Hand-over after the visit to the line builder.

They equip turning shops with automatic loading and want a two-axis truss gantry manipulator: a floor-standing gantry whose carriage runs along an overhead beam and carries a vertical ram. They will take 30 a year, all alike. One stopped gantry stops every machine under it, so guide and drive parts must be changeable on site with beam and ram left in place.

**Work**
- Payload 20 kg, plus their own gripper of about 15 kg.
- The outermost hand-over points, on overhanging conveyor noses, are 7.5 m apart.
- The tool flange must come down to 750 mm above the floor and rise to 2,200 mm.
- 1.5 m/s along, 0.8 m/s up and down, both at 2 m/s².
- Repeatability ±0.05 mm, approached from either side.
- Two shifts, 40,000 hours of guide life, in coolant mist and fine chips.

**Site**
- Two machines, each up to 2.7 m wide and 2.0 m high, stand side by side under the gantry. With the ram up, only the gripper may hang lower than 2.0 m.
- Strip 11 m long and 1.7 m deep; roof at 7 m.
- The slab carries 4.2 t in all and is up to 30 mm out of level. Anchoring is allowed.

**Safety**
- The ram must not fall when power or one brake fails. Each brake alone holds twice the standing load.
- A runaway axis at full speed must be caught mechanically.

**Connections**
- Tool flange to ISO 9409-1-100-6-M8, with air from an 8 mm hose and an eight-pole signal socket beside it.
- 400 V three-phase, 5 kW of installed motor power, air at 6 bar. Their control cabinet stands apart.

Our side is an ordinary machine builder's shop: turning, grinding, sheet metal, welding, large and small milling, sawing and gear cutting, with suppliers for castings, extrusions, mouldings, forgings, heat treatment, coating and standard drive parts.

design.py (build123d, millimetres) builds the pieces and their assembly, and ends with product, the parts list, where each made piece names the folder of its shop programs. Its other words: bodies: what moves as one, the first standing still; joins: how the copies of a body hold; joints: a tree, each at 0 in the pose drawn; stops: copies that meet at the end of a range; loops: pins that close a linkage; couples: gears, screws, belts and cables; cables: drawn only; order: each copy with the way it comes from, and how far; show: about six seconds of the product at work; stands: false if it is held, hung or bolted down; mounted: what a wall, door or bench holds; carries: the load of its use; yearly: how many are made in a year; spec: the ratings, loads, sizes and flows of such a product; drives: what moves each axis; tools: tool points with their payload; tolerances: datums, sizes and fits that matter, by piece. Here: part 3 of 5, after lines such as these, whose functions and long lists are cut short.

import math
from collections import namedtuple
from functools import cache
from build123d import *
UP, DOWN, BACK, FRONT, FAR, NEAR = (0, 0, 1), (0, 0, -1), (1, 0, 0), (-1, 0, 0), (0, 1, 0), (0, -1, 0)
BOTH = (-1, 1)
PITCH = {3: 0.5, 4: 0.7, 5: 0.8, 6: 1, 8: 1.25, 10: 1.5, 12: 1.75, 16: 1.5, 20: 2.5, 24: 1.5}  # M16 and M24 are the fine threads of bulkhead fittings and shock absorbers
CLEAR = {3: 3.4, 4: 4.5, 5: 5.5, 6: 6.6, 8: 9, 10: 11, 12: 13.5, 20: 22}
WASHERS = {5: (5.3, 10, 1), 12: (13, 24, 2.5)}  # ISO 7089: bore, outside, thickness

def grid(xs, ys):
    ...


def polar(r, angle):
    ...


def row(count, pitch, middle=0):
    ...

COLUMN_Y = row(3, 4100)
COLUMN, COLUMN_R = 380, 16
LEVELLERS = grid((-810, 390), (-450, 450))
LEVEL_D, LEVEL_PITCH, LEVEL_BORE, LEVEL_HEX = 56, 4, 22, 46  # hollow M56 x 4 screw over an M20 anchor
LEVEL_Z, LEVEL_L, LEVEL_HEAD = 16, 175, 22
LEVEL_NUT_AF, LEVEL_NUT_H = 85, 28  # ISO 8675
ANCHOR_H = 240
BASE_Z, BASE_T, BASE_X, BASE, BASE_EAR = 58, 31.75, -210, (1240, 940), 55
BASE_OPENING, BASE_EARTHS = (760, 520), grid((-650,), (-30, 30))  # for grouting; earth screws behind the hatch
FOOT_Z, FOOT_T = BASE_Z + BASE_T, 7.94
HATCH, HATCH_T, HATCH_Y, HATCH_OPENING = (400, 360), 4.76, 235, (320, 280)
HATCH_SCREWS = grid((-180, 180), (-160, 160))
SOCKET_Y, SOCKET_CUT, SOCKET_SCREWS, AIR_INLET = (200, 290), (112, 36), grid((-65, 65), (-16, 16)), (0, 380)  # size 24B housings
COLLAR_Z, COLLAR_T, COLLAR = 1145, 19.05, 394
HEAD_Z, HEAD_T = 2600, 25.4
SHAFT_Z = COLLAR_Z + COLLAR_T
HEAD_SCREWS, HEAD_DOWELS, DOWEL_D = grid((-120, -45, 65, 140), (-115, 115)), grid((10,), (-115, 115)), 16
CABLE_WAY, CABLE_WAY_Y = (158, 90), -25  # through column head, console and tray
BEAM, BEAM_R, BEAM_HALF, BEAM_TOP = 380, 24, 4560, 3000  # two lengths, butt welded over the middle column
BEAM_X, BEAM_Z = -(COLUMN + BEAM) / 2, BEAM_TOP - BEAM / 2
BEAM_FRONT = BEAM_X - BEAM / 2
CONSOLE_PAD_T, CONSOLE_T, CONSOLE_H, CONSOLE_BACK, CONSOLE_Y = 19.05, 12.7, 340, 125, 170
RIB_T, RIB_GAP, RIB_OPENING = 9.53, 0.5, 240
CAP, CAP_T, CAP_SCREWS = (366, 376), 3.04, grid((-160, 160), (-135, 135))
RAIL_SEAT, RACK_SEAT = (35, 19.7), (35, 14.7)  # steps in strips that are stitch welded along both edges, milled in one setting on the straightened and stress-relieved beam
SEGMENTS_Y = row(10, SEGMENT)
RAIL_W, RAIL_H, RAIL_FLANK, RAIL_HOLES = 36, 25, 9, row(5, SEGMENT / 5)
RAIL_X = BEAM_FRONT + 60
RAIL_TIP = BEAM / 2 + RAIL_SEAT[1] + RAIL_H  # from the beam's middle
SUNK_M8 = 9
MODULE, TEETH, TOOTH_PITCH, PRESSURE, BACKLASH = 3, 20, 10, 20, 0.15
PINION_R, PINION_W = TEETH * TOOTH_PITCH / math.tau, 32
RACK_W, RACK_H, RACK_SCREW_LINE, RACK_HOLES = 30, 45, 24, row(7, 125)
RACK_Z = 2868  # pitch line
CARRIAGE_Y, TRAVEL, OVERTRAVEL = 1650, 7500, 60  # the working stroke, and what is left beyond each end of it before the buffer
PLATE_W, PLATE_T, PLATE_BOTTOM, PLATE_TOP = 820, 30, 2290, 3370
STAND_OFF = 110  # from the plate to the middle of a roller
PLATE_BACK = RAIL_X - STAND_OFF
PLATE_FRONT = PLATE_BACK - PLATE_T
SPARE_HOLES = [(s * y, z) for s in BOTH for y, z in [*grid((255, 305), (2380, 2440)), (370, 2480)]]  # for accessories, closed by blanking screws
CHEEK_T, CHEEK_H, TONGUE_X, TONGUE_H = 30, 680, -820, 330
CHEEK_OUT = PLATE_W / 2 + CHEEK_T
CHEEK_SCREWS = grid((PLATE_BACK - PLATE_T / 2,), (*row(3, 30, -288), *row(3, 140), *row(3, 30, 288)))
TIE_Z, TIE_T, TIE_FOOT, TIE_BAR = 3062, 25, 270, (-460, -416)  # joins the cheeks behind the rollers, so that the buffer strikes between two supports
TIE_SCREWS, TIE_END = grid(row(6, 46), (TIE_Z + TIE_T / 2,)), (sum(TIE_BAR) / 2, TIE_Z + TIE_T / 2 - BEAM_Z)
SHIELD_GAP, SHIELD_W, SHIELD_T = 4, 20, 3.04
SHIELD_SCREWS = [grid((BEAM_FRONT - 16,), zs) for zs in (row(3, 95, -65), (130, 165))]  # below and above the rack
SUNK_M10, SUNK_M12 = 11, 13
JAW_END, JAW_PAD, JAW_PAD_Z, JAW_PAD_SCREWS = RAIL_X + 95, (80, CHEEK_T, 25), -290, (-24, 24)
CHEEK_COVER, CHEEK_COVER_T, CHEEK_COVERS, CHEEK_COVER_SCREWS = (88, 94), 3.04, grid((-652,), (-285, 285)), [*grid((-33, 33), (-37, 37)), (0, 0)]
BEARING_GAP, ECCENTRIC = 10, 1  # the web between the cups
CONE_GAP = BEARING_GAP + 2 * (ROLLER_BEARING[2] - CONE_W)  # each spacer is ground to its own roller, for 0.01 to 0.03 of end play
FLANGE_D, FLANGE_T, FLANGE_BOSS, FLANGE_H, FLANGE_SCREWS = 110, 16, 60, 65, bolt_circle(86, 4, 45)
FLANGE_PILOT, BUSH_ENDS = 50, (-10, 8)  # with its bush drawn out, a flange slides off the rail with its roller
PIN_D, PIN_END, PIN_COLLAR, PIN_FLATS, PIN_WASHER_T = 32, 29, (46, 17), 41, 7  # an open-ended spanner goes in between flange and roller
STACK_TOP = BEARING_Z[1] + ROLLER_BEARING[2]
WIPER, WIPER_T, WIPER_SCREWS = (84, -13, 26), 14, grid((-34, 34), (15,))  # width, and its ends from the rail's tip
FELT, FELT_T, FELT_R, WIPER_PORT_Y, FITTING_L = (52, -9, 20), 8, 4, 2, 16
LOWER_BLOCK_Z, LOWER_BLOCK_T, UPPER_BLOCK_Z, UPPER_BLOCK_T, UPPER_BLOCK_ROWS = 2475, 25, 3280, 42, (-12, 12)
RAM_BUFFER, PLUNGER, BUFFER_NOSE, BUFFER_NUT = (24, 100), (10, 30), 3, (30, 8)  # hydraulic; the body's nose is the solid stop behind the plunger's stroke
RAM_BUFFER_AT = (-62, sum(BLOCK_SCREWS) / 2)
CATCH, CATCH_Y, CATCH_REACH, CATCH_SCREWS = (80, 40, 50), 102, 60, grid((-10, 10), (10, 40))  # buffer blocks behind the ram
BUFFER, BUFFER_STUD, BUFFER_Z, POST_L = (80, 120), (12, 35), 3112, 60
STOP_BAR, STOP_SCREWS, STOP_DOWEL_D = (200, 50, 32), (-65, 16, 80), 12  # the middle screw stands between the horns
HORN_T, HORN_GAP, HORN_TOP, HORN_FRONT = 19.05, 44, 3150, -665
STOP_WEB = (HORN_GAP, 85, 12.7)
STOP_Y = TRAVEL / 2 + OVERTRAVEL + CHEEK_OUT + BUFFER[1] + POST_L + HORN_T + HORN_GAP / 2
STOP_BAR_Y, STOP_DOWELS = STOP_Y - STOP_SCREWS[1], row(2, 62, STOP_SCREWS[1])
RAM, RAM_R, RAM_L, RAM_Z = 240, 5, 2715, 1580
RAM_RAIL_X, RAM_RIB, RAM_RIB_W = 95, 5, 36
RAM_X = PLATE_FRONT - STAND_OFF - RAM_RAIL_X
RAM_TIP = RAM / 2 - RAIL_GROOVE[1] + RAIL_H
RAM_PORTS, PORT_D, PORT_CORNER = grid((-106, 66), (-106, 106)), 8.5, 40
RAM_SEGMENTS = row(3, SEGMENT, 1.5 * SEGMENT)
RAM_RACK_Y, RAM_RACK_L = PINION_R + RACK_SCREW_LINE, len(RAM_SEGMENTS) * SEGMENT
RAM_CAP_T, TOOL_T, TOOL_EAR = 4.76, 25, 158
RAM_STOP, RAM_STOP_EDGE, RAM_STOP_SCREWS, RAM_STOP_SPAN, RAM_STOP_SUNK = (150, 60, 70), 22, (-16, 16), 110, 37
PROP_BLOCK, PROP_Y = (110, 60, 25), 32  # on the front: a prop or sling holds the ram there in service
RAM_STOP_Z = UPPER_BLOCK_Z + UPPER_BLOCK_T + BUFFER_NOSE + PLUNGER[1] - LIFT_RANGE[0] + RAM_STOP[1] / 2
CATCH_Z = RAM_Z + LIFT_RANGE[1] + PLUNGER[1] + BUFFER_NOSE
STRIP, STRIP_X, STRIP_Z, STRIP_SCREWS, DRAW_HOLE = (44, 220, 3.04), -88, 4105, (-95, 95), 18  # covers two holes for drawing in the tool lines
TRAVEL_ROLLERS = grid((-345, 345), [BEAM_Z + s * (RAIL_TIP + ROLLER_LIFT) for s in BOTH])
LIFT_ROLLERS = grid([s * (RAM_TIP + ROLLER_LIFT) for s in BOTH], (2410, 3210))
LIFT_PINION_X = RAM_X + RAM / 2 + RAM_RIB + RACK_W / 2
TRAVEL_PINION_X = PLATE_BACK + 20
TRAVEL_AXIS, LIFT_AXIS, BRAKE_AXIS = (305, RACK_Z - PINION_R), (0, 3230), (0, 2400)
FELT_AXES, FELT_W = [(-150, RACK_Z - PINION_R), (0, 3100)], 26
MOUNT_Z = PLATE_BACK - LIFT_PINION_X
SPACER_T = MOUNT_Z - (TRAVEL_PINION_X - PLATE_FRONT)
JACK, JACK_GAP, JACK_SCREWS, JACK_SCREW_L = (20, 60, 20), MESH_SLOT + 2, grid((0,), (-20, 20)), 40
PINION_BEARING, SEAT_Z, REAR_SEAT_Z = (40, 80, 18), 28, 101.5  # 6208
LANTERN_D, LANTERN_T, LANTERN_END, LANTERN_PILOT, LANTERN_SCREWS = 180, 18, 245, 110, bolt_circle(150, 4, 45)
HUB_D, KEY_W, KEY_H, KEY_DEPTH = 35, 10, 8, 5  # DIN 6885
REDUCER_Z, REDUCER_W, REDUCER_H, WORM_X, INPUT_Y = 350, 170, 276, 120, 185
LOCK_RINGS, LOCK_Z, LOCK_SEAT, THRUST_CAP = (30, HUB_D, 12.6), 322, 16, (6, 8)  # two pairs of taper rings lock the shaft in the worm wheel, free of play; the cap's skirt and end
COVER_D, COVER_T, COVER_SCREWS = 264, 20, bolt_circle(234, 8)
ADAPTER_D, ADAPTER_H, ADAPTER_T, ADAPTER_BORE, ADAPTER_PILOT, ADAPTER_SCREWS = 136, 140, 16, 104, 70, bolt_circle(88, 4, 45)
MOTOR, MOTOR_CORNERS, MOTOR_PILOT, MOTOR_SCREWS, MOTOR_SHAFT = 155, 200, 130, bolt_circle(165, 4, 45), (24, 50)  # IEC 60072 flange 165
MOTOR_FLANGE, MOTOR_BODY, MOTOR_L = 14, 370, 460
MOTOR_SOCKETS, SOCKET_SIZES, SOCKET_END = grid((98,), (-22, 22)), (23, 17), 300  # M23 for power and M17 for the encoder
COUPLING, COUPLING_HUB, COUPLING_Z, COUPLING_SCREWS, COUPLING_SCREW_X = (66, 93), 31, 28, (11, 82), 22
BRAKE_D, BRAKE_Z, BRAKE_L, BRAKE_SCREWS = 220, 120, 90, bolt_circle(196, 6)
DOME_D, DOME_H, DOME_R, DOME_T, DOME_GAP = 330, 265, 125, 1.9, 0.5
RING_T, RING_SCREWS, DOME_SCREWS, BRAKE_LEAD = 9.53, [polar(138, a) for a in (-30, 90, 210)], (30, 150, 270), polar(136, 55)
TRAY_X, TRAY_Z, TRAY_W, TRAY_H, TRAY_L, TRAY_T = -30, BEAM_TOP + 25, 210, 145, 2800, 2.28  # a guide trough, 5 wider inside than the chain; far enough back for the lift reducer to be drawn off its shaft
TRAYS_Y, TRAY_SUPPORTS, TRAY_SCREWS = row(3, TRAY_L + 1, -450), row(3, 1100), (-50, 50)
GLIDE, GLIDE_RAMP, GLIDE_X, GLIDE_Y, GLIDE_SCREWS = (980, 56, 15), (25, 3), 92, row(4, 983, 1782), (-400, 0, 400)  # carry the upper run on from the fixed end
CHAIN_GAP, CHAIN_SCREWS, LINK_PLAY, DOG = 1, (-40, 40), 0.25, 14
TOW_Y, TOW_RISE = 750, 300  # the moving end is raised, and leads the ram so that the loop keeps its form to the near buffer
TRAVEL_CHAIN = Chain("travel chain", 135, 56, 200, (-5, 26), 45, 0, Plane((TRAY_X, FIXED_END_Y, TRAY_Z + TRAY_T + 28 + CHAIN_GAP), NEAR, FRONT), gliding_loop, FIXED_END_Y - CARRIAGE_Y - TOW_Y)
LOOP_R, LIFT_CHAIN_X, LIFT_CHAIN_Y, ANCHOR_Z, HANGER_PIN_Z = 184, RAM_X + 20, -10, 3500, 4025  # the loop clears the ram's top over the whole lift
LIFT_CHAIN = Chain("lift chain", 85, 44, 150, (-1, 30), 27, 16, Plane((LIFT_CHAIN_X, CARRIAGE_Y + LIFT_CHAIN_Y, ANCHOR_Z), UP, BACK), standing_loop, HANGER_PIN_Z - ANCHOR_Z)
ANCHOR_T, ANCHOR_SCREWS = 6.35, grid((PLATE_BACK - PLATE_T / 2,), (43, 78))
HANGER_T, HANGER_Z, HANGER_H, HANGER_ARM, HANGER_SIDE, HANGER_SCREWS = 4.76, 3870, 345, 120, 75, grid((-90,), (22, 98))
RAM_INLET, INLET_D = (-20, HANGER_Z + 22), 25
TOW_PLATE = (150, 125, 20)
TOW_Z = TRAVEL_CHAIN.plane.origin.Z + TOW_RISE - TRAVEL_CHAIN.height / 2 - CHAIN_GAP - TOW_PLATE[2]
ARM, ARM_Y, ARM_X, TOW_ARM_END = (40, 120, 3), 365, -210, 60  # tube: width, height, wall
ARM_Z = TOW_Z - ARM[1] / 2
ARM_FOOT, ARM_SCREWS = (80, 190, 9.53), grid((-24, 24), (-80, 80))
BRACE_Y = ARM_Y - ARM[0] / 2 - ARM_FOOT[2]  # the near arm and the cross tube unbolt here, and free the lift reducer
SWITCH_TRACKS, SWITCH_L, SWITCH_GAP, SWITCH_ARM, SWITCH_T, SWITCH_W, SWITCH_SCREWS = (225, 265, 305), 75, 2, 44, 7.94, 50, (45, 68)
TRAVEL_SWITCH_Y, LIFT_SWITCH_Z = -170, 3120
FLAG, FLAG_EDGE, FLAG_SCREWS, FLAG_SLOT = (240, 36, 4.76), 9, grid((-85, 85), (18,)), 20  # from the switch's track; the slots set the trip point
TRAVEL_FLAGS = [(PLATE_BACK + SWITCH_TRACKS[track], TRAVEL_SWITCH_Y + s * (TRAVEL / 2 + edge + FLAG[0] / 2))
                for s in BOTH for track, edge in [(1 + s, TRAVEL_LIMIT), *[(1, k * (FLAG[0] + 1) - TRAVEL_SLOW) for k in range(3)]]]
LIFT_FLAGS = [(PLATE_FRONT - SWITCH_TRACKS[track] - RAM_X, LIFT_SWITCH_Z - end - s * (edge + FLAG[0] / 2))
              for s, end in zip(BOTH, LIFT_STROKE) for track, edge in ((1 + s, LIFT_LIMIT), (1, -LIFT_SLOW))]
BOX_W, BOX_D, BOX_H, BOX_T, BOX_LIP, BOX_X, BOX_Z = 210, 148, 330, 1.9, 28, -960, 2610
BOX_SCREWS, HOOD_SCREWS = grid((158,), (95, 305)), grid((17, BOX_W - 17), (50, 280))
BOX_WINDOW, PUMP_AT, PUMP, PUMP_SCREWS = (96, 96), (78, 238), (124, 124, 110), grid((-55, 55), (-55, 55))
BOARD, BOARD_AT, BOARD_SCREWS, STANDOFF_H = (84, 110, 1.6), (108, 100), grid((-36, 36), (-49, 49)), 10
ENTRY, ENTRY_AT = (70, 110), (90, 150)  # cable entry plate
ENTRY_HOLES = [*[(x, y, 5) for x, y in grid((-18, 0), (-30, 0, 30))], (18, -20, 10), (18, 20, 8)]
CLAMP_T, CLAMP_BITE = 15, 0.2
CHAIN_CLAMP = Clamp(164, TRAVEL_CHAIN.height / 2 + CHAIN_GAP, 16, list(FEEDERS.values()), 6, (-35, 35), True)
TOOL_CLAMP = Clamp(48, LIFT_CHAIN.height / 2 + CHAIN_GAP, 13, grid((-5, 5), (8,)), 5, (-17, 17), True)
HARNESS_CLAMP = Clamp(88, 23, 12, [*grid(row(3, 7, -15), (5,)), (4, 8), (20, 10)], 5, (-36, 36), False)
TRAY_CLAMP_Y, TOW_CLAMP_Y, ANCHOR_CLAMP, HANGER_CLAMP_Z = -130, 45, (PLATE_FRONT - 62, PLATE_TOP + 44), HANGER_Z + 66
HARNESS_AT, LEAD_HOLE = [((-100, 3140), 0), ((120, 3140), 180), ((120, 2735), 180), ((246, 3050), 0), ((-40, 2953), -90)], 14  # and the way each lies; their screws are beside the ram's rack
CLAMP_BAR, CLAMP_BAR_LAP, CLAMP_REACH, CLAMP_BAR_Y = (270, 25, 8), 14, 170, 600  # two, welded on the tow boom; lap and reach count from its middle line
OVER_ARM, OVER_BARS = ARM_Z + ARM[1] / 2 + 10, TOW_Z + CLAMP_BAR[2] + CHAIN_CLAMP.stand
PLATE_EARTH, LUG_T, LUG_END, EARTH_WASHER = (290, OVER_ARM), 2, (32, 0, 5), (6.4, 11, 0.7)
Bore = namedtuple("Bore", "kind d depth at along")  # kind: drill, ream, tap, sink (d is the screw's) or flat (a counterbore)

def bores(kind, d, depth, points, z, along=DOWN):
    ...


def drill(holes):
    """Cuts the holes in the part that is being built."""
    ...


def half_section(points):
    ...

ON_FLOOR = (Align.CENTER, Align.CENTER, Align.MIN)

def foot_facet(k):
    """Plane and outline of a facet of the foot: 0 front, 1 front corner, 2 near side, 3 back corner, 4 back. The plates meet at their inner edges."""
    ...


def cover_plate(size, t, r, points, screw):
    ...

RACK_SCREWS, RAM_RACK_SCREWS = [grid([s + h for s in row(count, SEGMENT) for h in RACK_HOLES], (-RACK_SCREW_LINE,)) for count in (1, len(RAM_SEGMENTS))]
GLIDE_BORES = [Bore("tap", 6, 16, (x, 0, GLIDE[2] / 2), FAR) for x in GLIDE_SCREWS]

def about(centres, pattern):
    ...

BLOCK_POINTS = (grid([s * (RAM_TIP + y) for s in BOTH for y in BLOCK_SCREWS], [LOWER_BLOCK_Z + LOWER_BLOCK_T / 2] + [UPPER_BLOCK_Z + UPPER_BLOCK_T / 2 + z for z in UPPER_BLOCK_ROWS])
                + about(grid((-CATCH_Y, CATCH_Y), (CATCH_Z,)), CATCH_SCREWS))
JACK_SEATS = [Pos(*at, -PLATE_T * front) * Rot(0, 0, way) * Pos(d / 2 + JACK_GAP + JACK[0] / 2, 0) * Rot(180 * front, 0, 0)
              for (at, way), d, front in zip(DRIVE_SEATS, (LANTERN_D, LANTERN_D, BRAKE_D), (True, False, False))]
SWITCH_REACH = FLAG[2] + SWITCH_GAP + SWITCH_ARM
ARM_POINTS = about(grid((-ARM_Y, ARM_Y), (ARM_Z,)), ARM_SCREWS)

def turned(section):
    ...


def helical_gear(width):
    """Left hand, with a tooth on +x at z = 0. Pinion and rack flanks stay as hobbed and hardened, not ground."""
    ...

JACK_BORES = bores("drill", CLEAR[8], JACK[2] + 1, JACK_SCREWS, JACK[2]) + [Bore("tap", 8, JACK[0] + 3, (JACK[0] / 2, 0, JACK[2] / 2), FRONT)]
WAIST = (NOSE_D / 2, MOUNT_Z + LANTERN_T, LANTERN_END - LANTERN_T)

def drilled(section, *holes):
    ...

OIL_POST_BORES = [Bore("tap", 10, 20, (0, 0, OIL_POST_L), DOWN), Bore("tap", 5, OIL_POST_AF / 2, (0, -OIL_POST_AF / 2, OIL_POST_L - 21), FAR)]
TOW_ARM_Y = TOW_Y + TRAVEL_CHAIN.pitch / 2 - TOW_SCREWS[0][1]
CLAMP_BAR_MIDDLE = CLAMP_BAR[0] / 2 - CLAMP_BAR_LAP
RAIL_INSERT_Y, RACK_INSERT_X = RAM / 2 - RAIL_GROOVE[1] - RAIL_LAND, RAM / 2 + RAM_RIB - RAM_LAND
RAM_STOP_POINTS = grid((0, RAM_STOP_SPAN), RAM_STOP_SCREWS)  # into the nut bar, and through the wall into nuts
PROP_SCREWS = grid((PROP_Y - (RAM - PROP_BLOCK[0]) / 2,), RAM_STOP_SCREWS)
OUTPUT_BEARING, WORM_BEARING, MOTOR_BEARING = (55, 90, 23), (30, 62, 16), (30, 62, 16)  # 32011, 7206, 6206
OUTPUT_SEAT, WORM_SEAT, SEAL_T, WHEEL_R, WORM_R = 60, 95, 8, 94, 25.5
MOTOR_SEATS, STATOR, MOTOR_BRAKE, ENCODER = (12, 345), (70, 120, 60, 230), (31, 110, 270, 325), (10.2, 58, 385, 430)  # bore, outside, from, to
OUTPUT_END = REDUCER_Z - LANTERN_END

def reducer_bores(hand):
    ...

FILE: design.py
def make_motor_plug(d):
    r = d / 2
    return turned([(0, -55), (r - 1.5, -55), (r + 1.5, -40), (r + 1.5, -8), (r + 2.5, -8), (r + 2.5, 12), (r, 12), (r, 0), (0, 0)])


def make_coupling():
    """A steel bellows between two slit clamping hubs."""
    (d, length), bore, hub = COUPLING, MOTOR_SHAFT[0] / 2, COUPLING_HUB
    folds = [q for z in row(4, 8, length / 2) for q in ((26, z - 2), (d / 2 - 1, z - 1), (d / 2 - 1, z + 1), (26, z + 2))]
    with BuildPart() as p:
        revolve(half_section([(bore, 0, 0.5), (d / 2, 0, 1), (d / 2, hub), (26, hub), *folds, (26, length - hub), (d / 2, length - hub), (d / 2, length, 1), (bore, length, 0.5), (bore, length - hub), (25, length - hub), (25, hub), (bore, hub)]), Axis.Z)
        for z, inward in zip(COUPLING_SCREWS, (1, -1)):
            with Locations((d / 2, 0, z)):
                Box(d, 2, 26, mode=Mode.SUBTRACT)
            with Locations((d / 2, 0, z + inward * 13)):
                Box(d, d, 1.5, mode=Mode.SUBTRACT)
            for size, depth in ((14, d / 2 - 10), (8.5, d / 2), (8, d)):
                drill([Bore("flat", size, depth, (COUPLING_SCREW_X, d / 2, z), NEAR)])
    return p.part


def make_safety_brake():
    return drilled([(32, 0), (BRAKE_D / 2 - 1.5, 0), (BRAKE_D / 2 - 1.5, BRAKE_L, 2), (32, BRAKE_L), (32, 23), (90, 23), (90, 10), (32, 10)], bores("drill", CLEAR[8], BRAKE_L, BRAKE_SCREWS, BRAKE_L))


def make_brake_disc():
    with BuildPart() as p:
        revolve(half_section([(HUB_D / 2, 4), (30, 4), (30, 10.2), (87, 10.2), (87, 22.8), (30, 22.8), (30, 44), (HUB_D / 2, 44)]), Axis.Z)
        Box(HUB_D / 2 + 3.3, KEY_W + 0.04, 100, align=(Align.MIN, Align.CENTER, Align.CENTER), mode=Mode.SUBTRACT)
    return p.part


def make_felt_pinion():
    with BuildPart() as p:
        add(helical_gear(FELT_W))
        Hole(6.05)
    return p.part


AXLE_FOOT = PLATE_BACK - TRAVEL_PINION_X


def make_felt_axle():
    end = FELT_W / 2 + 0.2
    return turned([(2, AXLE_FOOT - 16), (5, AXLE_FOOT - 16), (5, AXLE_FOOT), (11, AXLE_FOOT), (11, -end), (6, -end), (6, end), (11, end), (11, end + 5), (0, end + 5), (0, 0), (2, 0)])


PUMP_BORES = bores("tap", 5, 12, PUMP_SCREWS, 0, UP)


def make_oil_pump():
    with BuildPart() as p:
        with BuildSketch():
            RectangleRounded(*PUMP[:2], 6)
        extrude(amount=45)
        Cylinder(45, PUMP[2], align=ON_FLOOR)
        drill(PUMP_BORES)
    return p.part


def make_oil_elbow():
    with BuildPart() as p:
        revolve(half_section([(0, -14), (6, -14), (6, 0), (14, 0), (14, 24, 4), (0, 24)]), Axis.Z)
        with Locations(Plane((0, 0, 14), z_dir=BACK)):
            Cylinder(7, 30, align=ON_FLOOR)
    return p.part


def make_oil_fitting(d):
    with BuildPart() as p:
        with BuildSketch():
            RegularPolygon(d / 2 + 2, 6, major_radius=False)
        extrude(amount=FITTING_L - 4)
        revolve(half_section([(0, -10), (d / 2, -10), (d / 2, 0), (4, 0), (4, FITTING_L), (0, FITTING_L)]), Axis.Z)
        with Locations((0, 0, FITTING_L)):
            CounterBoreHole(1.25, 2, 12)
    return p.part


def make_cable_lug():
    with BuildPart() as p:
        with BuildSketch():
            with Locations((8, 0)):
                SlotCenterToCenter(16, 13)
            Circle(3.25, mode=Mode.SUBTRACT)
        extrude(amount=LUG_T)
        with BuildSketch(Plane(LUG_END, FAR, BACK)):
            RectangleRounded(10, 2 * LUG_END[2], 4)
        extrude(amount=-18)
    return p.part


def make_grommet(hole, bore, wall):
    return turned([(bore / 2, 2, 1), (hole / 2 + 3, 2, 1), (hole / 2 + 3, 0), (hole / 2, 0), (hole / 2, -wall), (hole / 2 + 1, -wall), (hole / 2, -wall - 2), (bore / 2, -wall - 2)])


def make_tray_grommet():
    with BuildPart() as p:
        for z, grow, t, mode in ((-TRAY_T - 2, 3, 2, Mode.ADD), (-TRAY_T, 0, TRAY_T, Mode.ADD), (0, 8, 2, Mode.ADD), (2, -6, -TRAY_T - 4, Mode.SUBTRACT)):
            with BuildSketch(Plane.XY.offset(z)):
                RectangleRounded(CABLE_WAY[0] + grow, CABLE_WAY[1] + grow, 12 + grow / 2)
            extrude(amount=t, mode=mode)
    return p.part


def make_entry_plate():
    with BuildPart() as p:
        for z, grow, t in ((-BOX_T - 2, 3, 2), (-BOX_T, 0, BOX_T), (0, 12, 6)):
            with BuildSketch(Plane.XY.offset(z)):
                RectangleRounded(ENTRY[0] + grow, ENTRY[1] + grow, 10 + grow / 2)
            extrude(amount=t)
        drill([Bore("flat", d, 12, (x, y, 6), DOWN) for x, y, d in ENTRY_HOLES])
    return p.part


def make_base_socket():
    with BuildPart() as p:
        add(cover_plate((142, 45), 5, 5, SOCKET_SCREWS, 4))
        with BuildSketch():
            RectangleRounded(118, 43, 6)
        extrude(amount=28)
        with BuildSketch():
            RectangleRounded(SOCKET_CUT[0] - 2, SOCKET_CUT[1] - 2, 4)
        extrude(amount=-22)
        with BuildSketch(Plane.XY.offset(28)):
            RectangleRounded(110, 35, 3)
        extrude(amount=-12, mode=Mode.SUBTRACT)
    return p.part


def make_bulkhead():
    with BuildPart() as p:
        with BuildSketch():
            RegularPolygon(10, 6, major_radius=False)
        extrude(amount=5)
        revolve(half_section([(0, -12), (8, -12), (8, 0), (6, 0), (6, 14), (0, 14)]), Axis.Z)
        Hole(4)
    return p.part


def sector(r, first, last):
    with BuildSketch() as s:
        with BuildLine():
            CenterArc((0, 0), r, first, last - first)
            Polyline(polar(r, last), (0, 0), polar(r, first))
        make_face()
    return s.sketch


def make_chain_link(chain):
    """Bores at the origin, pins one pitch along x. A dog on each pin swings between two lugs in the bore's recess and limits the bend."""
    pitch, h, half, t, pin = chain.pitch, chain.height, chain.width / 2, 7, chain.height / 4
    bore, boss = Pos(0, 0, half - t), Pos(pitch, 0, half - t - LINK_PLAY)
    first, last = 90 - DOG / 2 - chain.bends[1], 90 + DOG / 2 - chain.bends[0]
    with BuildPart() as p:
        for place, side in ((bore, Align.MIN), (boss * Pos(0, 0, -t), Align.MAX)):
            with BuildSketch(Plane(place)):
                Circle(h / 2)
                Rectangle(pitch - 0.65 * h, h, align=(side, Align.CENTER))
            extrude(amount=t)
        with Locations(bore):
            Cylinder(pin + LINK_PLAY, t, align=ON_FLOOR, mode=Mode.SUBTRACT)
        for ends in ((first, last), (last + DOG, first + 360 - DOG)):
            extrude(bore * sector(pin + 3.5, *ends), t / 2, mode=Mode.SUBTRACT)
        with Locations(boss):
            Cylinder(pin, t, align=ON_FLOOR)
        extrude(boss * sector(pin + 3, 90 - DOG / 2, 90 + DOG / 2), t / 2)
        with Locations((pitch / 2, 0, 0)):
            Box(0.2 * pitch, h - 8, half - 1, align=ON_FLOOR)
            Box(0.2 * pitch, h - 18, half - 2 * t - LINK_PLAY, align=ON_FLOOR, mode=Mode.SUBTRACT)
        mirror(about=Plane.XY)
    return p.part


def chain_end_bores(chain, side=-1):
    return [Bore("flat", 6, 10, (chain.pitch / 2, side * (chain.height / 2 + CHAIN_GAP), s), (0, -side, 0)) for s in CHAIN_SCREWS]


def make_chain_end(chain, pins, side=-1):
    """A foot with two threaded bushes, outside (-1) or inside (1) the loop, and half a link: the half with the pins, or that with the bores."""
    with BuildPart() as p:
        add(make_chain_link(chain))
        split(bisect_by=Plane.YZ.offset(chain.pitch * (0.35 if pins else 0.65)), keep=Keep.TOP if pins else Keep.BOTTOM)
        with Locations((chain.pitch / 2, side * (chain.height / 2 + CHAIN_GAP - 5), 0)):
            Box(0.26 * chain.pitch, 10, chain.width - 20)
        drill(chain_end_bores(chain, side))
    return p.part


# ---------------------------------------------------------------- how the chains lie
def chain_point(way, s):
    """The point s along a row of arcs and straights."""
    x, y, heading = 0, 0, 0
    for size, turn in [*way, (math.inf, 0)]:
        step = min(s, size * abs(math.radians(turn)) if turn else size)
        swing = math.copysign(step / size, turn) if turn else 0
        chord = 2 * size * abs(math.sin(swing / 2)) if turn else step
        x, y, heading, s = x + chord * math.cos(heading + swing / 2), y + chord * math.sin(heading + swing / 2), heading + swing, s - step
    return x, y


def chain_pins(chain, shift=0):
    """Its pins in its own plane, with the moving end shifted along that plane's x."""
    end = chain.end + shift
    straight = (chain.links * chain.pitch + end) / 2
    for _ in range(12):
        way, pins, s = [(straight, 0), *chain.loop(straight - end)], [(0, 0)], 0
        for _ in range(chain.links):
            for _ in range(5):
                s += chain.pitch - math.dist(chain_point(way, s), pins[-1])
            pins.append(chain_point(way, s))
        straight += (end - pins[-1][0]) / 2
    return pins


def chain_headings(chain, shift=0):
    pins = chain_pins(chain, shift)
    return [0, *[(math.degrees(math.atan2(b[1] - a[1], b[0] - a[0])) + 90) % 360 - 90 for a, b in zip(pins, pins[1:])], 180]


def chain_bends(chain, shift=0):
    """At every pin but the one that is closed last."""
    headings = chain_headings(chain, shift)
    return [b - a for pin, (a, b) in enumerate(zip(headings, headings[1:])) if pin != chain.closing]


def chain_places(chain):
    """The fixed end, the links and the moving end."""
    return [chain.plane.location * Pos(*pin) * Rot(0, 0, heading) for pin, heading in zip([(-chain.pitch, 0), *chain_pins(chain)], chain_headings(chain))]


# ---------------------------------------------------------------- where each copy stands
def frame(at, z, x=None):
    return Plane(at, x, z).location


def on(places, points=((0, 0),), z=0, flip=False):
    """A pattern of points on each of the places."""
    return [place * Pos(x, y, z) * Rot(180 * flip, 0, 0) for place in places for x, y in points]


def within(places, *inner):
    return [place * q for place in places for q in inner]


def facet_places(k):
    """A facet on the near side, and the same plate turned over on the far side."""
    plane = foot_facet(k)[0]
    o, x, z = [Vector(v.X, -v.Y, v.Z) for v in (plane.origin, plane.x_dir, plane.z_dir)]
    return [plane.location, frame(o + z * FOOT_T, -z, x)]

def meshed(axis, travel):
    """A pinion's place, turned so that a tooth stands in a gap of its rack."""
    y, z = CARRIAGE_Y + axis[0], axis[1]
    if travel:
        return frame((TRAVEL_PINION_X, y, z), FRONT, UP) * Rot(0, 0, math.degrees(-y % TOOTH_PITCH / PINION_R))
    return frame((LIFT_PINION_X, y, z), BACK, FAR) * Rot(0, 0, math.degrees((RAM_Z - z) % TOOTH_PITCH / PINION_R))


COLUMNS = [Pos(0, y, 0) for y in COLUMN_Y]
FEET = on(COLUMNS, LEVELLERS)
HATCHES = on(within(COLUMNS, facet_places(0)[0]), [(0, HATCH_Y)], FOOT_T)
SOCKET_PANEL = facet_places(4)[:1]
SOCKETS = on(SOCKET_PANEL, grid((0,), SOCKET_Y), FOOT_T)
CONSOLE_Z = HEAD_Z + CONSOLE_PAD_T
RIB_Z = BEAM_Z - RIB_GAP  # ribs stand on the floor of the tube
BEAM_ENDS = [frame((BEAM_X, s * BEAM_HALF, RIB_Z), (0, s, 0), BACK) for s in BOTH]
STOP_BARS = [frame((BEAM_FRONT - RACK_SEAT[1], s * STOP_BAR_Y, RACK_Z + RACK_SCREW_LINE), FRONT, (0, s, 0)) for s in BOTH]
STOP_SHOES = [frame((RAIL_X, s * STOP_BAR_Y, BEAM_TOP + RAIL_SEAT[1]), UP, (0, s, 0)) for s in BOTH]
STOP_WEBS = within(STOP_SHOES, *[frame((STOP_SCREWS[1], s * STOP_BAR[1] / 2, STOP_BAR[2] + STOP_WEB[1] / 2), (0, -s, 0), BACK) for s in BOTH])
BUFFER_POSTS = [frame((RAIL_X, s * (STOP_Y - HORN_GAP / 2 - HORN_T), BUFFER_Z), (0, -s, 0), UP) for s in BOTH]
TRAYS = [frame((TRAY_X, y, TRAY_Z), FAR, FRONT) for y in TRAYS_Y]
TRAY_BRACKETS = [Pos(TRAY_X, y + s, TRAY_Z) for y in TRAYS_Y for s in TRAY_SUPPORTS]
GLIDES = [frame((TRAY_X + s * GLIDE_X - GLIDE[2] / 2, y, TRAY_Z + TRAY_T), BACK, FAR) for y in GLIDE_Y for s in BOTH]

CARRIAGE = Pos(0, CARRIAGE_Y, 0)
PLATE = CARRIAGE * frame((PLATE_BACK, 0, 0), BACK, FAR)
CHEEK_FACES = [CARRIAGE * frame((0, s * CHEEK_OUT, BEAM_Z), (0, s, 0), BACK) for s in BOTH]
SHIELDS = [CARRIAGE * frame((0, y, BEAM_Z), NEAR, BACK) for y in (-CHEEK_OUT, CHEEK_OUT + SHIELD_T)]
JAW_PADS = [CARRIAGE * frame((JAW_END, s * (CHEEK_OUT - CHEEK_T / 2), BEAM_Z + JAW_PAD_Z), BACK, UP) for s in BOTH]
FLANGES = on([PLATE], TRAVEL_ROLLERS) + [CARRIAGE * frame((PLATE_FRONT, y, z), FRONT, UP) for y, z in LIFT_ROLLERS]
ROLLERS = on(FLANGES, [(ECCENTRIC, 0)])
LIFT_RAIL_X = RAM_X + RAM_RAIL_X
UPPER_BLOCKS, LOWER_BLOCKS = [[CARRIAGE * frame((LIFT_RAIL_X, s * RAM_TIP, z + t / 2), (0, 0, s), BACK) for s in BOTH] for z, t in ((UPPER_BLOCK_Z, UPPER_BLOCK_T), (LOWER_BLOCK_Z, LOWER_BLOCK_T))]
WIPERS = ([CARRIAGE * frame((RAIL_X, s * CHEEK_OUT, BEAM_Z + t * RAIL_TIP), (0, s, 0), (-s * t, 0, 0)) for s in BOTH for t in BOTH]
          + [CARRIAGE * frame((LIFT_RAIL_X, s * RAM_TIP, z), (0, 0, t), (s * t, 0, 0)) for z, t in ((LOWER_BLOCK_Z + LOWER_BLOCK_T, 1), (UPPER_BLOCK_Z, -1)) for s in BOTH])
CATCHES = [CARRIAGE * Pos(PLATE_FRONT, s * CATCH_Y, CATCH_Z) for s in BOTH]
RAM_BUFFERS = [Pos((q * Pos(*RAM_BUFFER_AT)).position + Vector(0, 0, UPPER_BLOCK_T / 2 + BUFFER_NOSE)) for q in UPPER_BLOCKS] + on(CATCHES, [(-CATCH_REACH, 0)], -BUFFER_NOSE, True)
JACKS = within([PLATE], *JACK_SEATS)
JACK_FACES = within(JACKS, frame(JACK_BORES[-1].at, BACK, FAR))

DRIVES = [CARRIAGE * frame((TRAVEL_PINION_X, *TRAVEL_AXIS), FRONT, NEAR), CARRIAGE * frame((LIFT_PINION_X, *LIFT_AXIS), BACK, FAR)]
BRAKE = CARRIAGE * frame((LIFT_PINION_X, *BRAKE_AXIS), BACK, FAR)
PINIONS = [meshed(TRAVEL_AXIS, True), meshed(LIFT_AXIS, False), meshed(BRAKE_AXIS, False)]
FELT_PINIONS = [meshed(FELT_AXES[0], True), meshed(FELT_AXES[1], False)]
REDUCERS = on(DRIVES, z=REDUCER_Z)
WORMS = [Pos(q.position + Vector(0, WORM_X, 0)) for q in REDUCERS]
ADAPTERS = [q * Pos(0, 0, INPUT_Y) * Rot(0, 0, turn) for q, turn in zip(WORMS, (0, -90))]
MOTORS = [q * Pos(0, 0, INPUT_Y + ADAPTER_H) * Rot(0, 0, turn) for q, turn in zip(WORMS, (0, 90))]

TOW_BLOCK = CARRIAGE * Pos(TRAY_X, TOW_ARM_Y, TOW_Z)
BRACE_JOINT = [CARRIAGE * frame((ARM_X, BRACE_Y, ARM_Z), NEAR, BACK)]
ANCHOR = CARRIAGE * frame((PLATE_BACK, 0, PLATE_TOP), BACK, FAR)
SWITCH_BRACKETS = [CARRIAGE * frame((PLATE_BACK, TRAVEL_SWITCH_Y, BEAM_TOP + SWITCH_REACH), NEAR, BACK), CARRIAGE * frame((PLATE_FRONT, RAM / 2 + SWITCH_REACH, LIFT_SWITCH_Z), DOWN, FRONT)]
SWITCHES = within(SWITCH_BRACKETS, *[frame((t, 0, 0), FAR, UP) for t in SWITCH_TRACKS])
BOX = CARRIAGE * Pos(BOX_X, -PLATE_W / 2, BOX_Z)
BOX_SIDE = [BOX * Plane.XZ.location]
BOX_ENTRY = BOX * Plane.YZ.location * Pos(*ENTRY_AT, BOX_W)
STANDOFFS = on(BOX_SIDE, about([BOARD_AT], BOARD_SCREWS), 0, True)

RAM_FOOT = CARRIAGE * Pos(RAM_X, 0, RAM_Z)
RAM_AXIS = CARRIAGE * Pos(RAM_X, 0, 0)
RAM_NEAR = [RAM_AXIS * frame((0, -RAM / 2, 0), NEAR, BACK)]
RAM_STOPS = [RAM_AXIS * frame((RAM_RAIL_X, s * RAM / 2, RAM_STOP_Z), (0, s, 0), FRONT) for s in BOTH]
SERVICE_BLOCK = [RAM_AXIS * frame((-RAM / 2, (RAM - PROP_BLOCK[0]) / 2, RAM_STOP_Z), FRONT, FAR)]
RAILS = ([frame((RAIL_X, y, BEAM_Z + s * RAIL_TIP), (0, 0, s), FAR) for s in BOTH for y in SEGMENTS_Y]
         + [RAM_FOOT * frame((RAM_RAIL_X, s * RAM_TIP, z), (0, s, 0), UP) for s in BOTH for z in RAM_SEGMENTS])
BEAM_RACKS = [frame((BEAM_FRONT - RACK_SEAT[1] - RACK_W / 2, y, RACK_Z), FRONT, FAR) for y in SEGMENTS_Y]
RAM_RACK = [RAM_FOOT * frame((LIFT_PINION_X - RAM_X, PINION_R, RAM_RACK_L / 2), BACK, UP)]
BEAM_RAILS = 2 * len(SEGMENTS_Y)
FLAGS = [frame((x, y, BEAM_TOP), UP, NEAR) for x, y in TRAVEL_FLAGS] + [RAM_AXIS * frame((x, RAM / 2, z), FAR, UP) for x, z in LIFT_FLAGS]
TRAVEL_LINKS, LIFT_LINKS = chain_places(TRAVEL_CHAIN), chain_places(LIFT_CHAIN)
LOWER_RUN, UPPER_RUN, OUTER_LEG = TRAVEL_CHAIN.plane.origin.Z, TRAVEL_CHAIN.plane.origin.Z + TOW_RISE, LIFT_CHAIN_Y - 2 * LOOP_R
BRAKE_HOLE = about([BRAKE_AXIS], [BRAKE_LEAD])[0]
EARTH_LUGS = on(COLUMNS[1:2], BASE_EARTHS, FOOT_Z) + [PLATE * Pos(*PLATE_EARTH) * Rot(0, 0, 180)]
OIL_POST = CARRIAGE * frame((PLATE_FRONT, *FELT_AXES[1]), FRONT, UP)
OIL_FITTINGS = ([CARRIAGE * frame((RAIL_X - WIPER[0] / 2, -CHEEK_OUT - WIPER_T / 2, BEAM_Z + s * (RAIL_TIP + WIPER_PORT_Y)), FRONT, UP) for s in BOTH]
                + [OIL_POST * frame(OIL_POST_BORES[1].at, NEAR, UP), CARRIAGE * frame((PLATE_FRONT, *FELT_AXES[0]), FRONT, UP)])


def clamp_place(at, across, away):
    """With its lanes in a row across, and its cap away from the face that it stands on."""
    return frame(at, Vector(across).cross(Vector(away)), across) * Pos(0, 0, -CLAMP_T / 2)


def clamp_screws(clamp, place, grip=0):
    """From behind the face that it stands on into a tapped cap, or else through the cap into that face."""
    y, way = (-clamp.stand - grip, NEAR) if clamp.tapped else (clamp.cap, FAR)
    return [place * frame((x, y, CLAMP_T / 2), way, BACK) for x in clamp.screws]


CHAIN_CLAMPS = [clamp_place((TRAY_X, TRAY_CLAMP_Y, LOWER_RUN), BACK, UP), clamp_place((TRAY_X, TOW_BLOCK.position.Y + TOW_CLAMP_Y, UPPER_RUN), BACK, UP)]
CLAMP_BAR_ROOTS = within([CARRIAGE], frame((ARM_X, TOW_ARM_Y, TOW_Z), UP, FAR), frame((ARM_X, CLAMP_BAR_Y, TOW_Z), UP, FRONT))
BOOM_CLAMPS = within(CLAMP_BAR_ROOTS, clamp_place((CLAMP_REACH, 0, OVER_BARS - TOW_Z), BACK, UP))
TOOL_CLAMPS = within([CARRIAGE], clamp_place((ANCHOR_CLAMP[0], LIFT_CHAIN_Y, ANCHOR_CLAMP[1]), UP, NEAR), clamp_place((RAM_X + RAM_INLET[0], OUTER_LEG, HANGER_CLAMP_Z), BACK, FAR))
HARNESS_CLAMPS = [CARRIAGE * clamp_place((PLATE_FRONT - HARNESS_CLAMP.stand, y, z), (0, *polar(1, way)), FRONT) for (y, z), way in HARNESS_AT]


def chain_screws(chain, end, grip, side=-1):
    return [end * frame(b.at, (0, side, 0), BACK) * Pos(0, 0, grip) for b in chain_end_bores(chain, side)]


WHITE, GREEN, BLACK, GREY = "#e6e7e9 paint", "#0c7420 paint", "#262626 paint", "#c2c4c6 paint"
S235, S355, DC01, C45, ALU, ALU_SHEET, POM = "mild steel S235", "structural steel S355", "steel DC01", "steel C45", "aluminium 6061-T6", "aluminium 5052-H32", "acetal (POM)"

# name: material, finish, places
MADE = {
    "Base plate": (S235, WHITE, on(COLUMNS, z=BASE_Z)),
    "Foot front": (S235, WHITE, within(COLUMNS, facet_places(0)[0])),
    "Foot front corner": (S235, WHITE, within(COLUMNS, *facet_places(1))),
    "Foot side": (S235, WHITE, within(COLUMNS, *facet_places(2))),
    "Foot back corner": (S235, WHITE, within(COLUMNS, *facet_places(3))),
    "Foot back": (S235, WHITE, within(COLUMNS[::2], *SOCKET_PANEL)),
    "Foot socket panel": (S235, WHITE, SOCKET_PANEL),
    "Hatch cover": (S235, WHITE, HATCHES),
    "Column collar": (S235, WHITE, on(COLUMNS, z=COLLAR_Z)),
    "Column shaft": (S235, WHITE, on(COLUMNS, z=SHAFT_Z)),
    "Head plate": (S235, WHITE, on(COLUMNS, z=HEAD_Z - HEAD_T)),
    "Levelling pad": (C45, "zinc steel", FEET),
    "Levelling screw": (C45, "zinc steel", on(FEET, z=LEVEL_Z)),
    "Console pad": (S235, WHITE, on(COLUMNS, z=HEAD_Z)),
    "Console face": (S235, WHITE, within(COLUMNS, frame((-COLUMN / 2, 0, CONSOLE_Z), BACK, FAR))),
    "Console side": (S235, WHITE, within(COLUMNS, *[frame((0, s * CONSOLE_Y + CONSOLE_T / 2, CONSOLE_Z), NEAR, BACK) for s in BOTH])),
    "Near beam tube": (S355, WHITE, [Pos(BEAM_X, 0, BEAM_Z)]),
    "Far beam tube": (S355, WHITE, [Pos(BEAM_X, 0, BEAM_Z)]),
    "Beam rib": (S235, WHITE, within(COLUMNS, frame((BEAM_X, -RIB_T / 2, RIB_Z), FAR, BACK))),
    "Beam end frame": (S235, WHITE, on(BEAM_ENDS, z=-RIB_T)),
    "Beam end cap": (DC01, "#383838 paint", BEAM_ENDS),
    "Rail seat": (S235, WHITE, [frame((RAIL_X, 0, BEAM_Z + s * BEAM / 2), (0, 0, s), (0, s, 0)) for s in BOTH]),
    "Rack seat": (S235, WHITE, [frame((BEAM_FRONT, 0, RACK_Z + RACK_SCREW_LINE), FRONT, NEAR)]),
    "Prism rail": ("alloy steel 42CrMo4", "steel", RAILS),
    "Beam rack": (C45, "steel", BEAM_RACKS),
    "Stop bar": (S355, BLACK, STOP_BARS),
    "Stop shoe": (S355, BLACK, STOP_SHOES),
    "Stop web": (S235, BLACK, STOP_WEBS),
    "Stop horn": (S235, BLACK, [frame((0, s * STOP_Y + t * (HORN_GAP + HORN_T) / 2 + HORN_T / 2, BEAM_Z), NEAR, BACK) for s in BOTH for t in BOTH]),
    "Buffer post": (ALU, GREEN, BUFFER_POSTS),
    "Switch flag": (S235, WHITE, FLAGS),
    "Tray bracket": (S235, WHITE, on(TRAY_BRACKETS, flip=True)),
    "Chain tray": (DC01, BLACK, TRAYS[::2]),
    "Feed tray": (DC01, BLACK, TRAYS[1:2]),
    "Glide bar": (POM, "black plastic", GLIDES),
    "Carriage plate": (ALU, GREEN, [PLATE]),
    "Near cheek": (ALU, "aluminium", [CARRIAGE * frame((0, -PLATE_W / 2, BEAM_Z), NEAR, BACK)]),
    "Far cheek": (ALU, "aluminium", [CARRIAGE * frame((0, CHEEK_OUT, BEAM_Z), NEAR, BACK)]),
    "Cheek tie": (ALU, "aluminium", on([CARRIAGE], z=TIE_Z)),
    "Cheek cover": (DC01, BLACK, on(CHEEK_FACES, CHEEK_COVERS)),
    "Lower jaw shield": (DC01, BLACK, SHIELDS),
    "Upper jaw shield": (DC01, BLACK, SHIELDS),
    "Jaw pad": (POM, "black plastic", JAW_PADS),
    "Roller flange": (C45, GREEN, FLANGES),
    "Flange bush": (C45, GREEN, FLANGES),
    "Eccentric pin": ("alloy steel 42CrMo4", "blackened steel", FLANGES),
    "Vee roller": ("bearing steel 100Cr6", "blackened steel", on(ROLLERS, z=STAND_OFF)),
    "Bearing spacer": (C45, "blackened steel", on(ROLLERS, z=STAND_OFF - CONE_GAP / 2)),
    "Bearing retainer": (C45, "blackened steel", on(ROLLERS, z=STACK_TOP)),
    "Wiper holder": (POM, "black plastic", WIPERS),
    "Wiper felt": ("felt", "grey felt", WIPERS),
    "Upper wiper block": (ALU, "aluminium", UPPER_BLOCKS),
    "Lower wiper block": (ALU, GREEN, LOWER_BLOCKS),
    "Buffer block": (ALU, "aluminium", CATCHES),
    "Pinion shaft": ("case-hardening steel 16MnCr5", "steel", PINIONS[:2]),
    "Brake pinion shaft": ("case-hardening steel 16MnCr5", "steel", PINIONS[2:]),
    "Thrust cap": (C45, "blackened steel", on(PINIONS[:2], z=LOCK_Z + LOCK_RINGS[2])),
    "Drive lantern": (ALU, "aluminium", DRIVES),
    "Drive spacer": (ALU, "aluminium", on(DRIVES[:1], z=MOUNT_Z - SPACER_T)),
    "Jack block": (S235, "zinc steel", JACKS),
    "Motor adapter": (ALU, "aluminium", ADAPTERS),
    "Brake housing": (ALU, "aluminium", [BRAKE]),
    "Dome ring": (ALU_SHEET, GREY, on([BRAKE], z=MOUNT_Z)),
    "Brake dome": ("aluminium 1050-H14", GREY, on([BRAKE], z=MOUNT_Z + DOME_GAP + DOME_H, flip=True)),
    "Oil post": ("free-cutting steel 11SMnPb30", "zinc steel", [OIL_POST]),
    "Chain arm": (ALU, BLACK, [CARRIAGE * frame((PLATE_BACK + ARM_FOOT[2], s * ARM_Y, ARM_Z), UP, BACK) for s in BOTH]),
    "Arm cross tube": (ALU, BLACK, [CARRIAGE * frame((ARM_X, 0, ARM_Z), UP, FAR)]),
    "Tow boom": (ALU, BLACK, [CARRIAGE * frame((ARM_X, ARM_Y, ARM_Z), UP, FAR)]),
    "Tow arm": (ALU, BLACK, [CARRIAGE * Pos(ARM_X, TOW_ARM_Y, ARM_Z)]),
    "Arm foot": (ALU, BLACK, on([PLATE], grid((-ARM_Y, ARM_Y), (ARM_Z,))) + BRACE_JOINT + on(BRACE_JOINT, flip=True)),
    "Tow block": (ALU, BLACK, [TOW_BLOCK]),
    "Chain anchor": (S235, BLACK, [ANCHOR]),
    "Switch bracket": (S235, "zinc steel", SWITCH_BRACKETS),
    "Service box": (DC01, GREEN, [BOX]),
    "Service hood": (DC01, GREEN, [BOX * frame((0, 0, BOX_H / 2), BACK, FAR)]),
    "Junction board": ("FR4", "green", on(BOX_SIDE, [BOARD_AT], -STANDOFF_H, True)),
    "Ram profile": ("aluminium 6063-T6", WHITE, [RAM_FOOT]),
    "Ram rack": (C45, "steel", RAM_RACK),
    "Rail nut bar": (C45, "steel", [RAM_FOOT * frame((RAM_RAIL_X, s * RAIL_INSERT_Y, 0), (0, s, 0), UP) for s in BOTH]),
    "Rack nut bar": (C45, "steel", [RAM_FOOT * frame((RACK_INSERT_X, RAM_RACK_Y, 0), BACK, UP)]),
    "Ram cap": (ALU_SHEET, WHITE, on([RAM_FOOT], z=RAM_L)),
    "Tool plate": (ALU, "aluminium", on([RAM_FOOT], z=-TOOL_T)),
    "Ram stop": (ALU, BLACK, RAM_STOPS),
    "Service block": (ALU, BLACK, SERVICE_BLOCK),
    "Ram cover strip": (ALU_SHEET, "#a4a7ab paint", on(RAM_NEAR, [(STRIP_X, STRIP_Z)])),
    "Chain hanger": (S235, "#383838 paint", on([RAM_AXIS], z=HANGER_Z)),
    "Feeder saddle": (POM, "black plastic", CHAIN_CLAMPS + BOOM_CLAMPS),
    "Feeder cap": (POM, "black plastic", CHAIN_CLAMPS + BOOM_CLAMPS),
    "Tool line saddle": (POM, "black plastic", TOOL_CLAMPS),
    "Tool line cap": (POM, "black plastic", TOOL_CLAMPS),
    "Harness saddle": (POM, "black plastic", HARNESS_CLAMPS),
    "Harness cap": (POM, "black plastic", HARNESS_CLAMPS),
    "Clamp bar": (ALU, BLACK, on(CLAMP_BAR_ROOTS, [(CLAMP_BAR_MIDDLE, 0)])),
}

# name: size, places. Socket cap screws are of class 12.9.
SCREWS = {
    "Hatch screw": ("ISO10642 M6x12", on(HATCHES, HATCH_SCREWS, HATCH_T)),
    "Socket screw": ("ISO4762 M4x12", on(SOCKETS, SOCKET_SCREWS, 5)),
    "Console screw": ("ISO4762 M20x45", on(COLUMNS, HEAD_SCREWS, CONSOLE_Z)),
    "End cap screw": ("ISO7380 M6x12", on(BEAM_ENDS, CAP_SCREWS, CAP_T)),
    "Beam rail screw": ("ISO4762 M8x30", on(RAILS[:BEAM_RAILS], grid(RAIL_HOLES, (0,)), -SUNK_M8)),
    "Ram rail screw": ("ISO4762 M8x35", on(RAILS[BEAM_RAILS:], grid(RAIL_HOLES, (0,)), -SUNK_M8)),
    "Beam rack screw": ("ISO4762 M8x30", on(BEAM_RACKS, RACK_SCREWS, RACK_W / 2 - SUNK_M8)),
    "Ram rack screw": ("ISO10642 M8x50", on(RAM_RACK, RAM_RACK_SCREWS, RACK_W / 2)),
    "Stop screw": ("ISO4762 M12x45", on(STOP_BARS + STOP_SHOES, grid(STOP_SCREWS, (0,)), STOP_BAR[2])),
    "Flag screw": ("ISO7380 M5x12", on(FLAGS, FLAG_SCREWS, FLAG[2] + WASHERS[5][2])),
    "Tray screw": ("ISO7380 M6x10", on(TRAY_BRACKETS, grid(TRAY_SCREWS, (0,)), TRAY_T)),
    "Glide screw": ("ISO4762 M6x16", within(GLIDES, *[frame(b.at, NEAR, BACK) * Pos(0, 0, TRAY_T) for b in GLIDE_BORES])),
    "Fixed end screw": ("ISO7380 M6x12", chain_screws(TRAVEL_CHAIN, TRAVEL_LINKS[0], TRAY_T)),
    "Tray saddle screw": ("ISO4762 M6x45", clamp_screws(CHAIN_CLAMP, CHAIN_CLAMPS[0], TRAY_T)),
    "Earth screw": ("ISO4762 M6x12", on(EARTH_LUGS, z=LUG_T + EARTH_WASHER[2])),
    "Cheek screw": ("ISO4762 M12x40", [q for face, s in zip(CHEEK_FACES, BOTH) for q in on([face], [*CHEEK_SCREWS, (TIE_END[0], -s * TIE_END[1])], -SUNK_M12)]),
    "Tie screw": ("ISO4762 M12x55", on([PLATE], TIE_SCREWS, -PLATE_T - WASHERS[12][2], True)),
    "Shield screw": ("ISO7380 M5x12", on(SHIELDS[:1], sum(SHIELD_SCREWS, []), SHIELD_T) + on(SHIELDS[1:], sum(SHIELD_SCREWS, []), flip=True)),
    "Blanking screw": ("ISO7380 M8x12", on([PLATE], SPARE_HOLES, -PLATE_T, True)),
    "Jaw pad screw": ("ISO10642 M6x40", on(JAW_PADS, grid(JAW_PAD_SCREWS, (0,)), JAW_PAD[2])),
    "Tow saddle screw": ("ISO4762 M6x65", clamp_screws(CHAIN_CLAMP, CHAIN_CLAMPS[1], TOW_PLATE[2])),
    "Boom saddle screw": ("ISO4762 M6x50", [q for place in BOOM_CLAMPS for q in clamp_screws(CHAIN_CLAMP, place, CLAMP_BAR[2])]),
    "Anchor saddle screw": ("ISO7380 M5x40", clamp_screws(TOOL_CLAMP, TOOL_CLAMPS[0], ANCHOR_T)),
    "Harness screw": ("ISO4762 M5x45", [q for place in HARNESS_CLAMPS for q in clamp_screws(HARNESS_CLAMP, place)]),
    "Cheek cover screw": ("ISO7380 M5x12", on(on(CHEEK_FACES, CHEEK_COVERS), CHEEK_COVER_SCREWS, CHEEK_COVER_T)),
    "Flange screw": ("ISO4762 M10x40", on(FLANGES, FLANGE_SCREWS, FLANGE_T)),
    "Eccentric screw": ("ISO4762 M12x60", on(FLANGES, z=BUSH_ENDS[0], flip=True)),
    "Retainer screw, thread lock": ("ISO4762 M10x25", on(ROLLERS, z=STACK_TOP + PIN_WASHER_T)),
    "Wiper screw": ("ISO4762 M5x25", on(WIPERS, WIPER_SCREWS, WIPER_T)),
    "Block screw": ("ISO4762 M8x40", on([PLATE], BLOCK_POINTS, -SUNK_M8)),
    "Travel lantern screw": ("ISO4762 M12x90", on(DRIVES[:1], LANTERN_SCREWS, WAIST[1] + WASHERS[12][2])),
    "Lift lantern screw": ("ISO4762 M12x45", on(DRIVES[1:], LANTERN_SCREWS, WAIST[1] + WASHERS[12][2])),
    "Jack block screw": ("ISO4762 M8x35", on(JACKS, JACK_SCREWS, JACK[2])),
    "Reducer screw": ("ISO4762 M12x40", on(DRIVES, LANTERN_SCREWS, WAIST[2], True)),
    "Thrust screw, thread lock": ("ISO4762 M12x35", on(PINIONS[:2], z=LOCK_Z + LOCK_RINGS[2] + sum(THRUST_CAP))),
    "Reducer cover screw": ("ISO4762 M8x25", on(REDUCERS, COVER_SCREWS, REDUCER_W / 2 + COVER_T - SUNK_M8)),
    "Adapter screw": ("ISO4762 M8x30", on(ADAPTERS, ADAPTER_SCREWS, ADAPTER_T)),
    "Coupling screw": ("ISO4762 M8x25", within(ADAPTERS, *[frame((COUPLING_SCREW_X, 10, COUPLING_Z + z), FAR, UP) for z in COUPLING_SCREWS])),
    "Motor screw": ("ISO4762 M10x30", on(MOTORS, MOTOR_SCREWS, MOTOR_FLANGE)),
    "Brake housing screw": ("ISO4762 M12x40", on([BRAKE], LANTERN_SCREWS, BRAKE_Z - SUNK_M12)),
    "Brake screw": ("ISO4762 M8x110", on([BRAKE], BRAKE_SCREWS, BRAKE_Z + BRAKE_L)),
    "Ring screw": ("ISO4762 M6x20", on([BRAKE], RING_SCREWS, MOUNT_Z + RING_T)),
    "Dome screw, thread lock": ("ISO4762 M4x10", [BRAKE * frame((*polar(DOME_D / 2, a), MOUNT_Z + RING_T / 2), (*polar(1, a), 0), UP) for a in DOME_SCREWS]),
    "Arm screw": ("ISO4762 M8x25", on([PLATE], ARM_POINTS, ARM_FOOT[2])),
    "Brace screw": ("ISO4762 M8x30", on(BRACE_JOINT, ARM_SCREWS, ARM_FOOT[2])),
    "Tow screw": ("ISO4762 M6x30", chain_screws(TRAVEL_CHAIN, TRAVEL_LINKS[-1], TOW_PLATE[2], 1)),
    "Anchor screw, thread lock": ("ISO4762 M8x20", on([CARRIAGE], ANCHOR_SCREWS, PLATE_TOP + ANCHOR_T)),
    "Anchor link screw": ("ISO10642 M6x16", chain_screws(LIFT_CHAIN, LIFT_LINKS[0], ANCHOR_T)),
    "Switch bracket screw, thread lock": ("ISO4762 M6x20", within(SWITCH_BRACKETS, *[frame((SWITCH_T, s, 0), BACK, UP) for s in SWITCH_SCREWS])),
    "Box screw, thread lock": ("ISO4762 M8x20", on(BOX_SIDE, BOX_SCREWS, -BOX_T, True)),
    "Pump screw": ("ISO7380 M5x12", on(BOX_SIDE, about([PUMP_AT], PUMP_SCREWS))),
    "Board screw": ("ISO4762 M3x6", on(STANDOFFS, z=STANDOFF_H + BOARD[2])),
    "Hood screw": ("ISO7380 M5x12", on(BOX_SIDE, HOOD_SCREWS, -BOX_D - BOX_T, True)),
    "Ram cap screw, thread lock": ("ISO4762 M10x25", on([RAM_FOOT], RAM_PORTS, RAM_L + RAM_CAP_T)),
    "Tool plate screw": ("ISO4762 M10x35", on([RAM_FOOT], RAM_PORTS, SUNK_M10 - TOOL_T, True)),
    "Ram stop screw": ("ISO4762 M10x55", on(RAM_STOPS, RAM_STOP_POINTS, RAM_STOP[2] - RAM_STOP_SUNK)),
    "Service block screw": ("ISO10642 M10x40", on(SERVICE_BLOCK, PROP_SCREWS, PROP_BLOCK[2])),
    "Strip screw": ("ISO7380 M5x12", on(RAM_NEAR, [(STRIP_X, STRIP_Z + s) for s in STRIP_SCREWS], STRIP[2])),
    "Hanger saddle screw": ("ISO7380 M5x40", clamp_screws(TOOL_CLAMP, TOOL_CLAMPS[1], HANGER_T)),
    "Hanger screw, thread lock": ("ISO4762 M8x16", on(RAM_NEAR, about([(0, HANGER_Z)], HANGER_SCREWS), HANGER_T)),
    "Hanger link screw, thread lock": ("ISO4762 M6x16", chain_screws(LIFT_CHAIN, LIFT_LINKS[-1], HANGER_T)),
}

def thread(male, d, start, end, pitch=None):
    start, end = [(0, 0, q) if isinstance(q, (int, float)) else tuple(q) for q in (start, end)]
    return {"male": male, "d": d, "pitch": pitch or PITCH[d], "from": start, "to": end}


def tapped(holes):
    return [thread(False, h.d, h.at, Vector(h.at) + Vector(h.along) * h.depth) for h in holes]


def unit(name, material, finish, grams, threads=(), **more):
    return {"bought": name, "material": material, "finish": finish, "grams": grams, **({"threads": list(threads)} if threads else {}), **more}


Servo = namedtuple("Servo", "name kw torque ratio speed")
SERVOS = [Servo("Travel", 2, 6.4, 6, 1500), Servo("Lift", 3, 9.5, 10, 800)]
EFFICIENCY, OVERLOAD, ACCELERATION = 0.85, 3, 2000


def drive_parts(k):
    """The parts of one axis's motor and reducer."""
    s, hand, reducer, worm, motor = SERVOS[k], BOTH[k], REDUCERS[k:k + 1], WORMS[k:k + 1], MOTORS[k:k + 1]
    gear = f"servo worm reducer, centres {WORM_X}, ratio {s.ratio}:1, hollow shaft {HUB_D}"
    servo = f"AC servo motor 400 V {s.kw} kW, {s.torque} N m, 3000 rpm, holding brake 16 N m, multi-turn absolute encoder"
    seal = OUTPUT_SEAT + OUTPUT_BEARING[2] + 2
    parts = {
        "reducer case": (unit(gear, "aluminium A356", "aluminium", 11000, tapped(reducer_bores(hand))), reducer),
        "reducer cover": (unit(gear, "aluminium A356", GREEN, 2500), reducer),
        "reducer guard ring": (unit(gear, C45, "chrome", 150), on(reducer, z=OUTPUT_END - 6)),
        "worm wheel": (unit(gear, "phosphor bronze", "bronze", 7000), on(PINIONS[k:k + 1], z=REDUCER_Z)),
        "worm": (unit(gear, "case-hardening steel 16MnCr5", "steel", 2500), worm),
        "wheel bearing": (unit(gear, "bearing steel 100Cr6", "steel", 550), on(reducer, z=OUTPUT_SEAT) + on(reducer, z=-OUTPUT_SEAT, flip=True)),
        "worm bearing": (unit(gear, "bearing steel 100Cr6", "steel", 200), on(worm, z=WORM_SEAT) + on(worm, z=-WORM_SEAT, flip=True)),
        "output seal": (unit(gear, "rubber NBR", "black rubber", 25), on(reducer, z=seal) + on(reducer, z=-seal, flip=True)),
        "input seal": (unit(gear, "rubber NBR", "black rubber", 15), on(worm, z=WORM_SEAT + 35)),
        "reducer plug": (unit("sealing cap 72 x 6", "rubber NBR", "black rubber", 30), on(reducer, z=OUTPUT_END - 6)),
        "motor housing": (unit(servo, "aluminium 6063-T6", BLACK, 4500, [thread(True, d, (*at, SOCKET_END), (*at, SOCKET_END + 15), 1) for at, d in zip(MOTOR_SOCKETS, SOCKET_SIZES)]), motor),
        "motor stator": (unit(servo, "electrical steel M270-35A", "copper", 4000 + 1000 * s.kw), motor),
        "motor rotor": (unit(servo, C45, "steel", 3500), motor),
        "motor bearing": (unit(servo, "bearing steel 100Cr6", "steel", 200), [q for z in MOTOR_SEATS for q in on(motor, z=z)]),
        "motor brake": (unit(servo, C45, "blackened steel", 1500), motor),
        "motor encoder": (unit(servo, "PA6-GF30", "blue plastic", 150), motor),
    }
    return {f"{s.name} {name}": part for name, part in parts.items()}


SAFETY_BRAKE, FELT_PINION = "spring-applied safety brake 150 N m, 24 V 85 W", "felt lubricating pinion, module 3, 20 teeth, on a hollow axle"
SHOCK_ABSORBER = "hydraulic shock absorber M24 x 1.5, stroke 30, 220 J a stroke"
ROLLER_SIDES = within(on(ROLLERS, z=STAND_OFF), Rot(180, 0, 0), Pos())
ROLLER_BEARINGS = on(ROLLER_SIDES, z=BEARING_GAP / 2)
PINION_BEARINGS = on(PINIONS, z=SEAT_Z) + on(PINIONS[2:], z=REAR_SEAT_Z)

# name: what is bought, places
BOUGHT = {
    "Anchor rod": ({"bought": f"ROD M20x{ANCHOR_H}"}, on(FEET, z=ANCHOR_H)),
    "Anchor washer": ({"bought": "ISO7089 M20"}, on(FEET, z=LEVEL_Z + LEVEL_L)),
    "Anchor nut": ({"bought": "ISO4032 M20"}, on(FEET, z=LEVEL_Z + LEVEL_L + 3)),
    "Levelling nut": (unit("thin nut M56 x 4 to ISO 8675", C45, "zinc steel", 830, [thread(False, LEVEL_D, 0, LEVEL_NUT_H, LEVEL_PITCH)]), on(FEET, z=BASE_Z - LEVEL_NUT_H) + on(FEET, z=FOOT_Z)),
    "Console dowel": ({"bought": f"ISO2338 {DOWEL_D}x40"}, on(COLUMNS, HEAD_DOWELS, HEAD_Z - 22)),
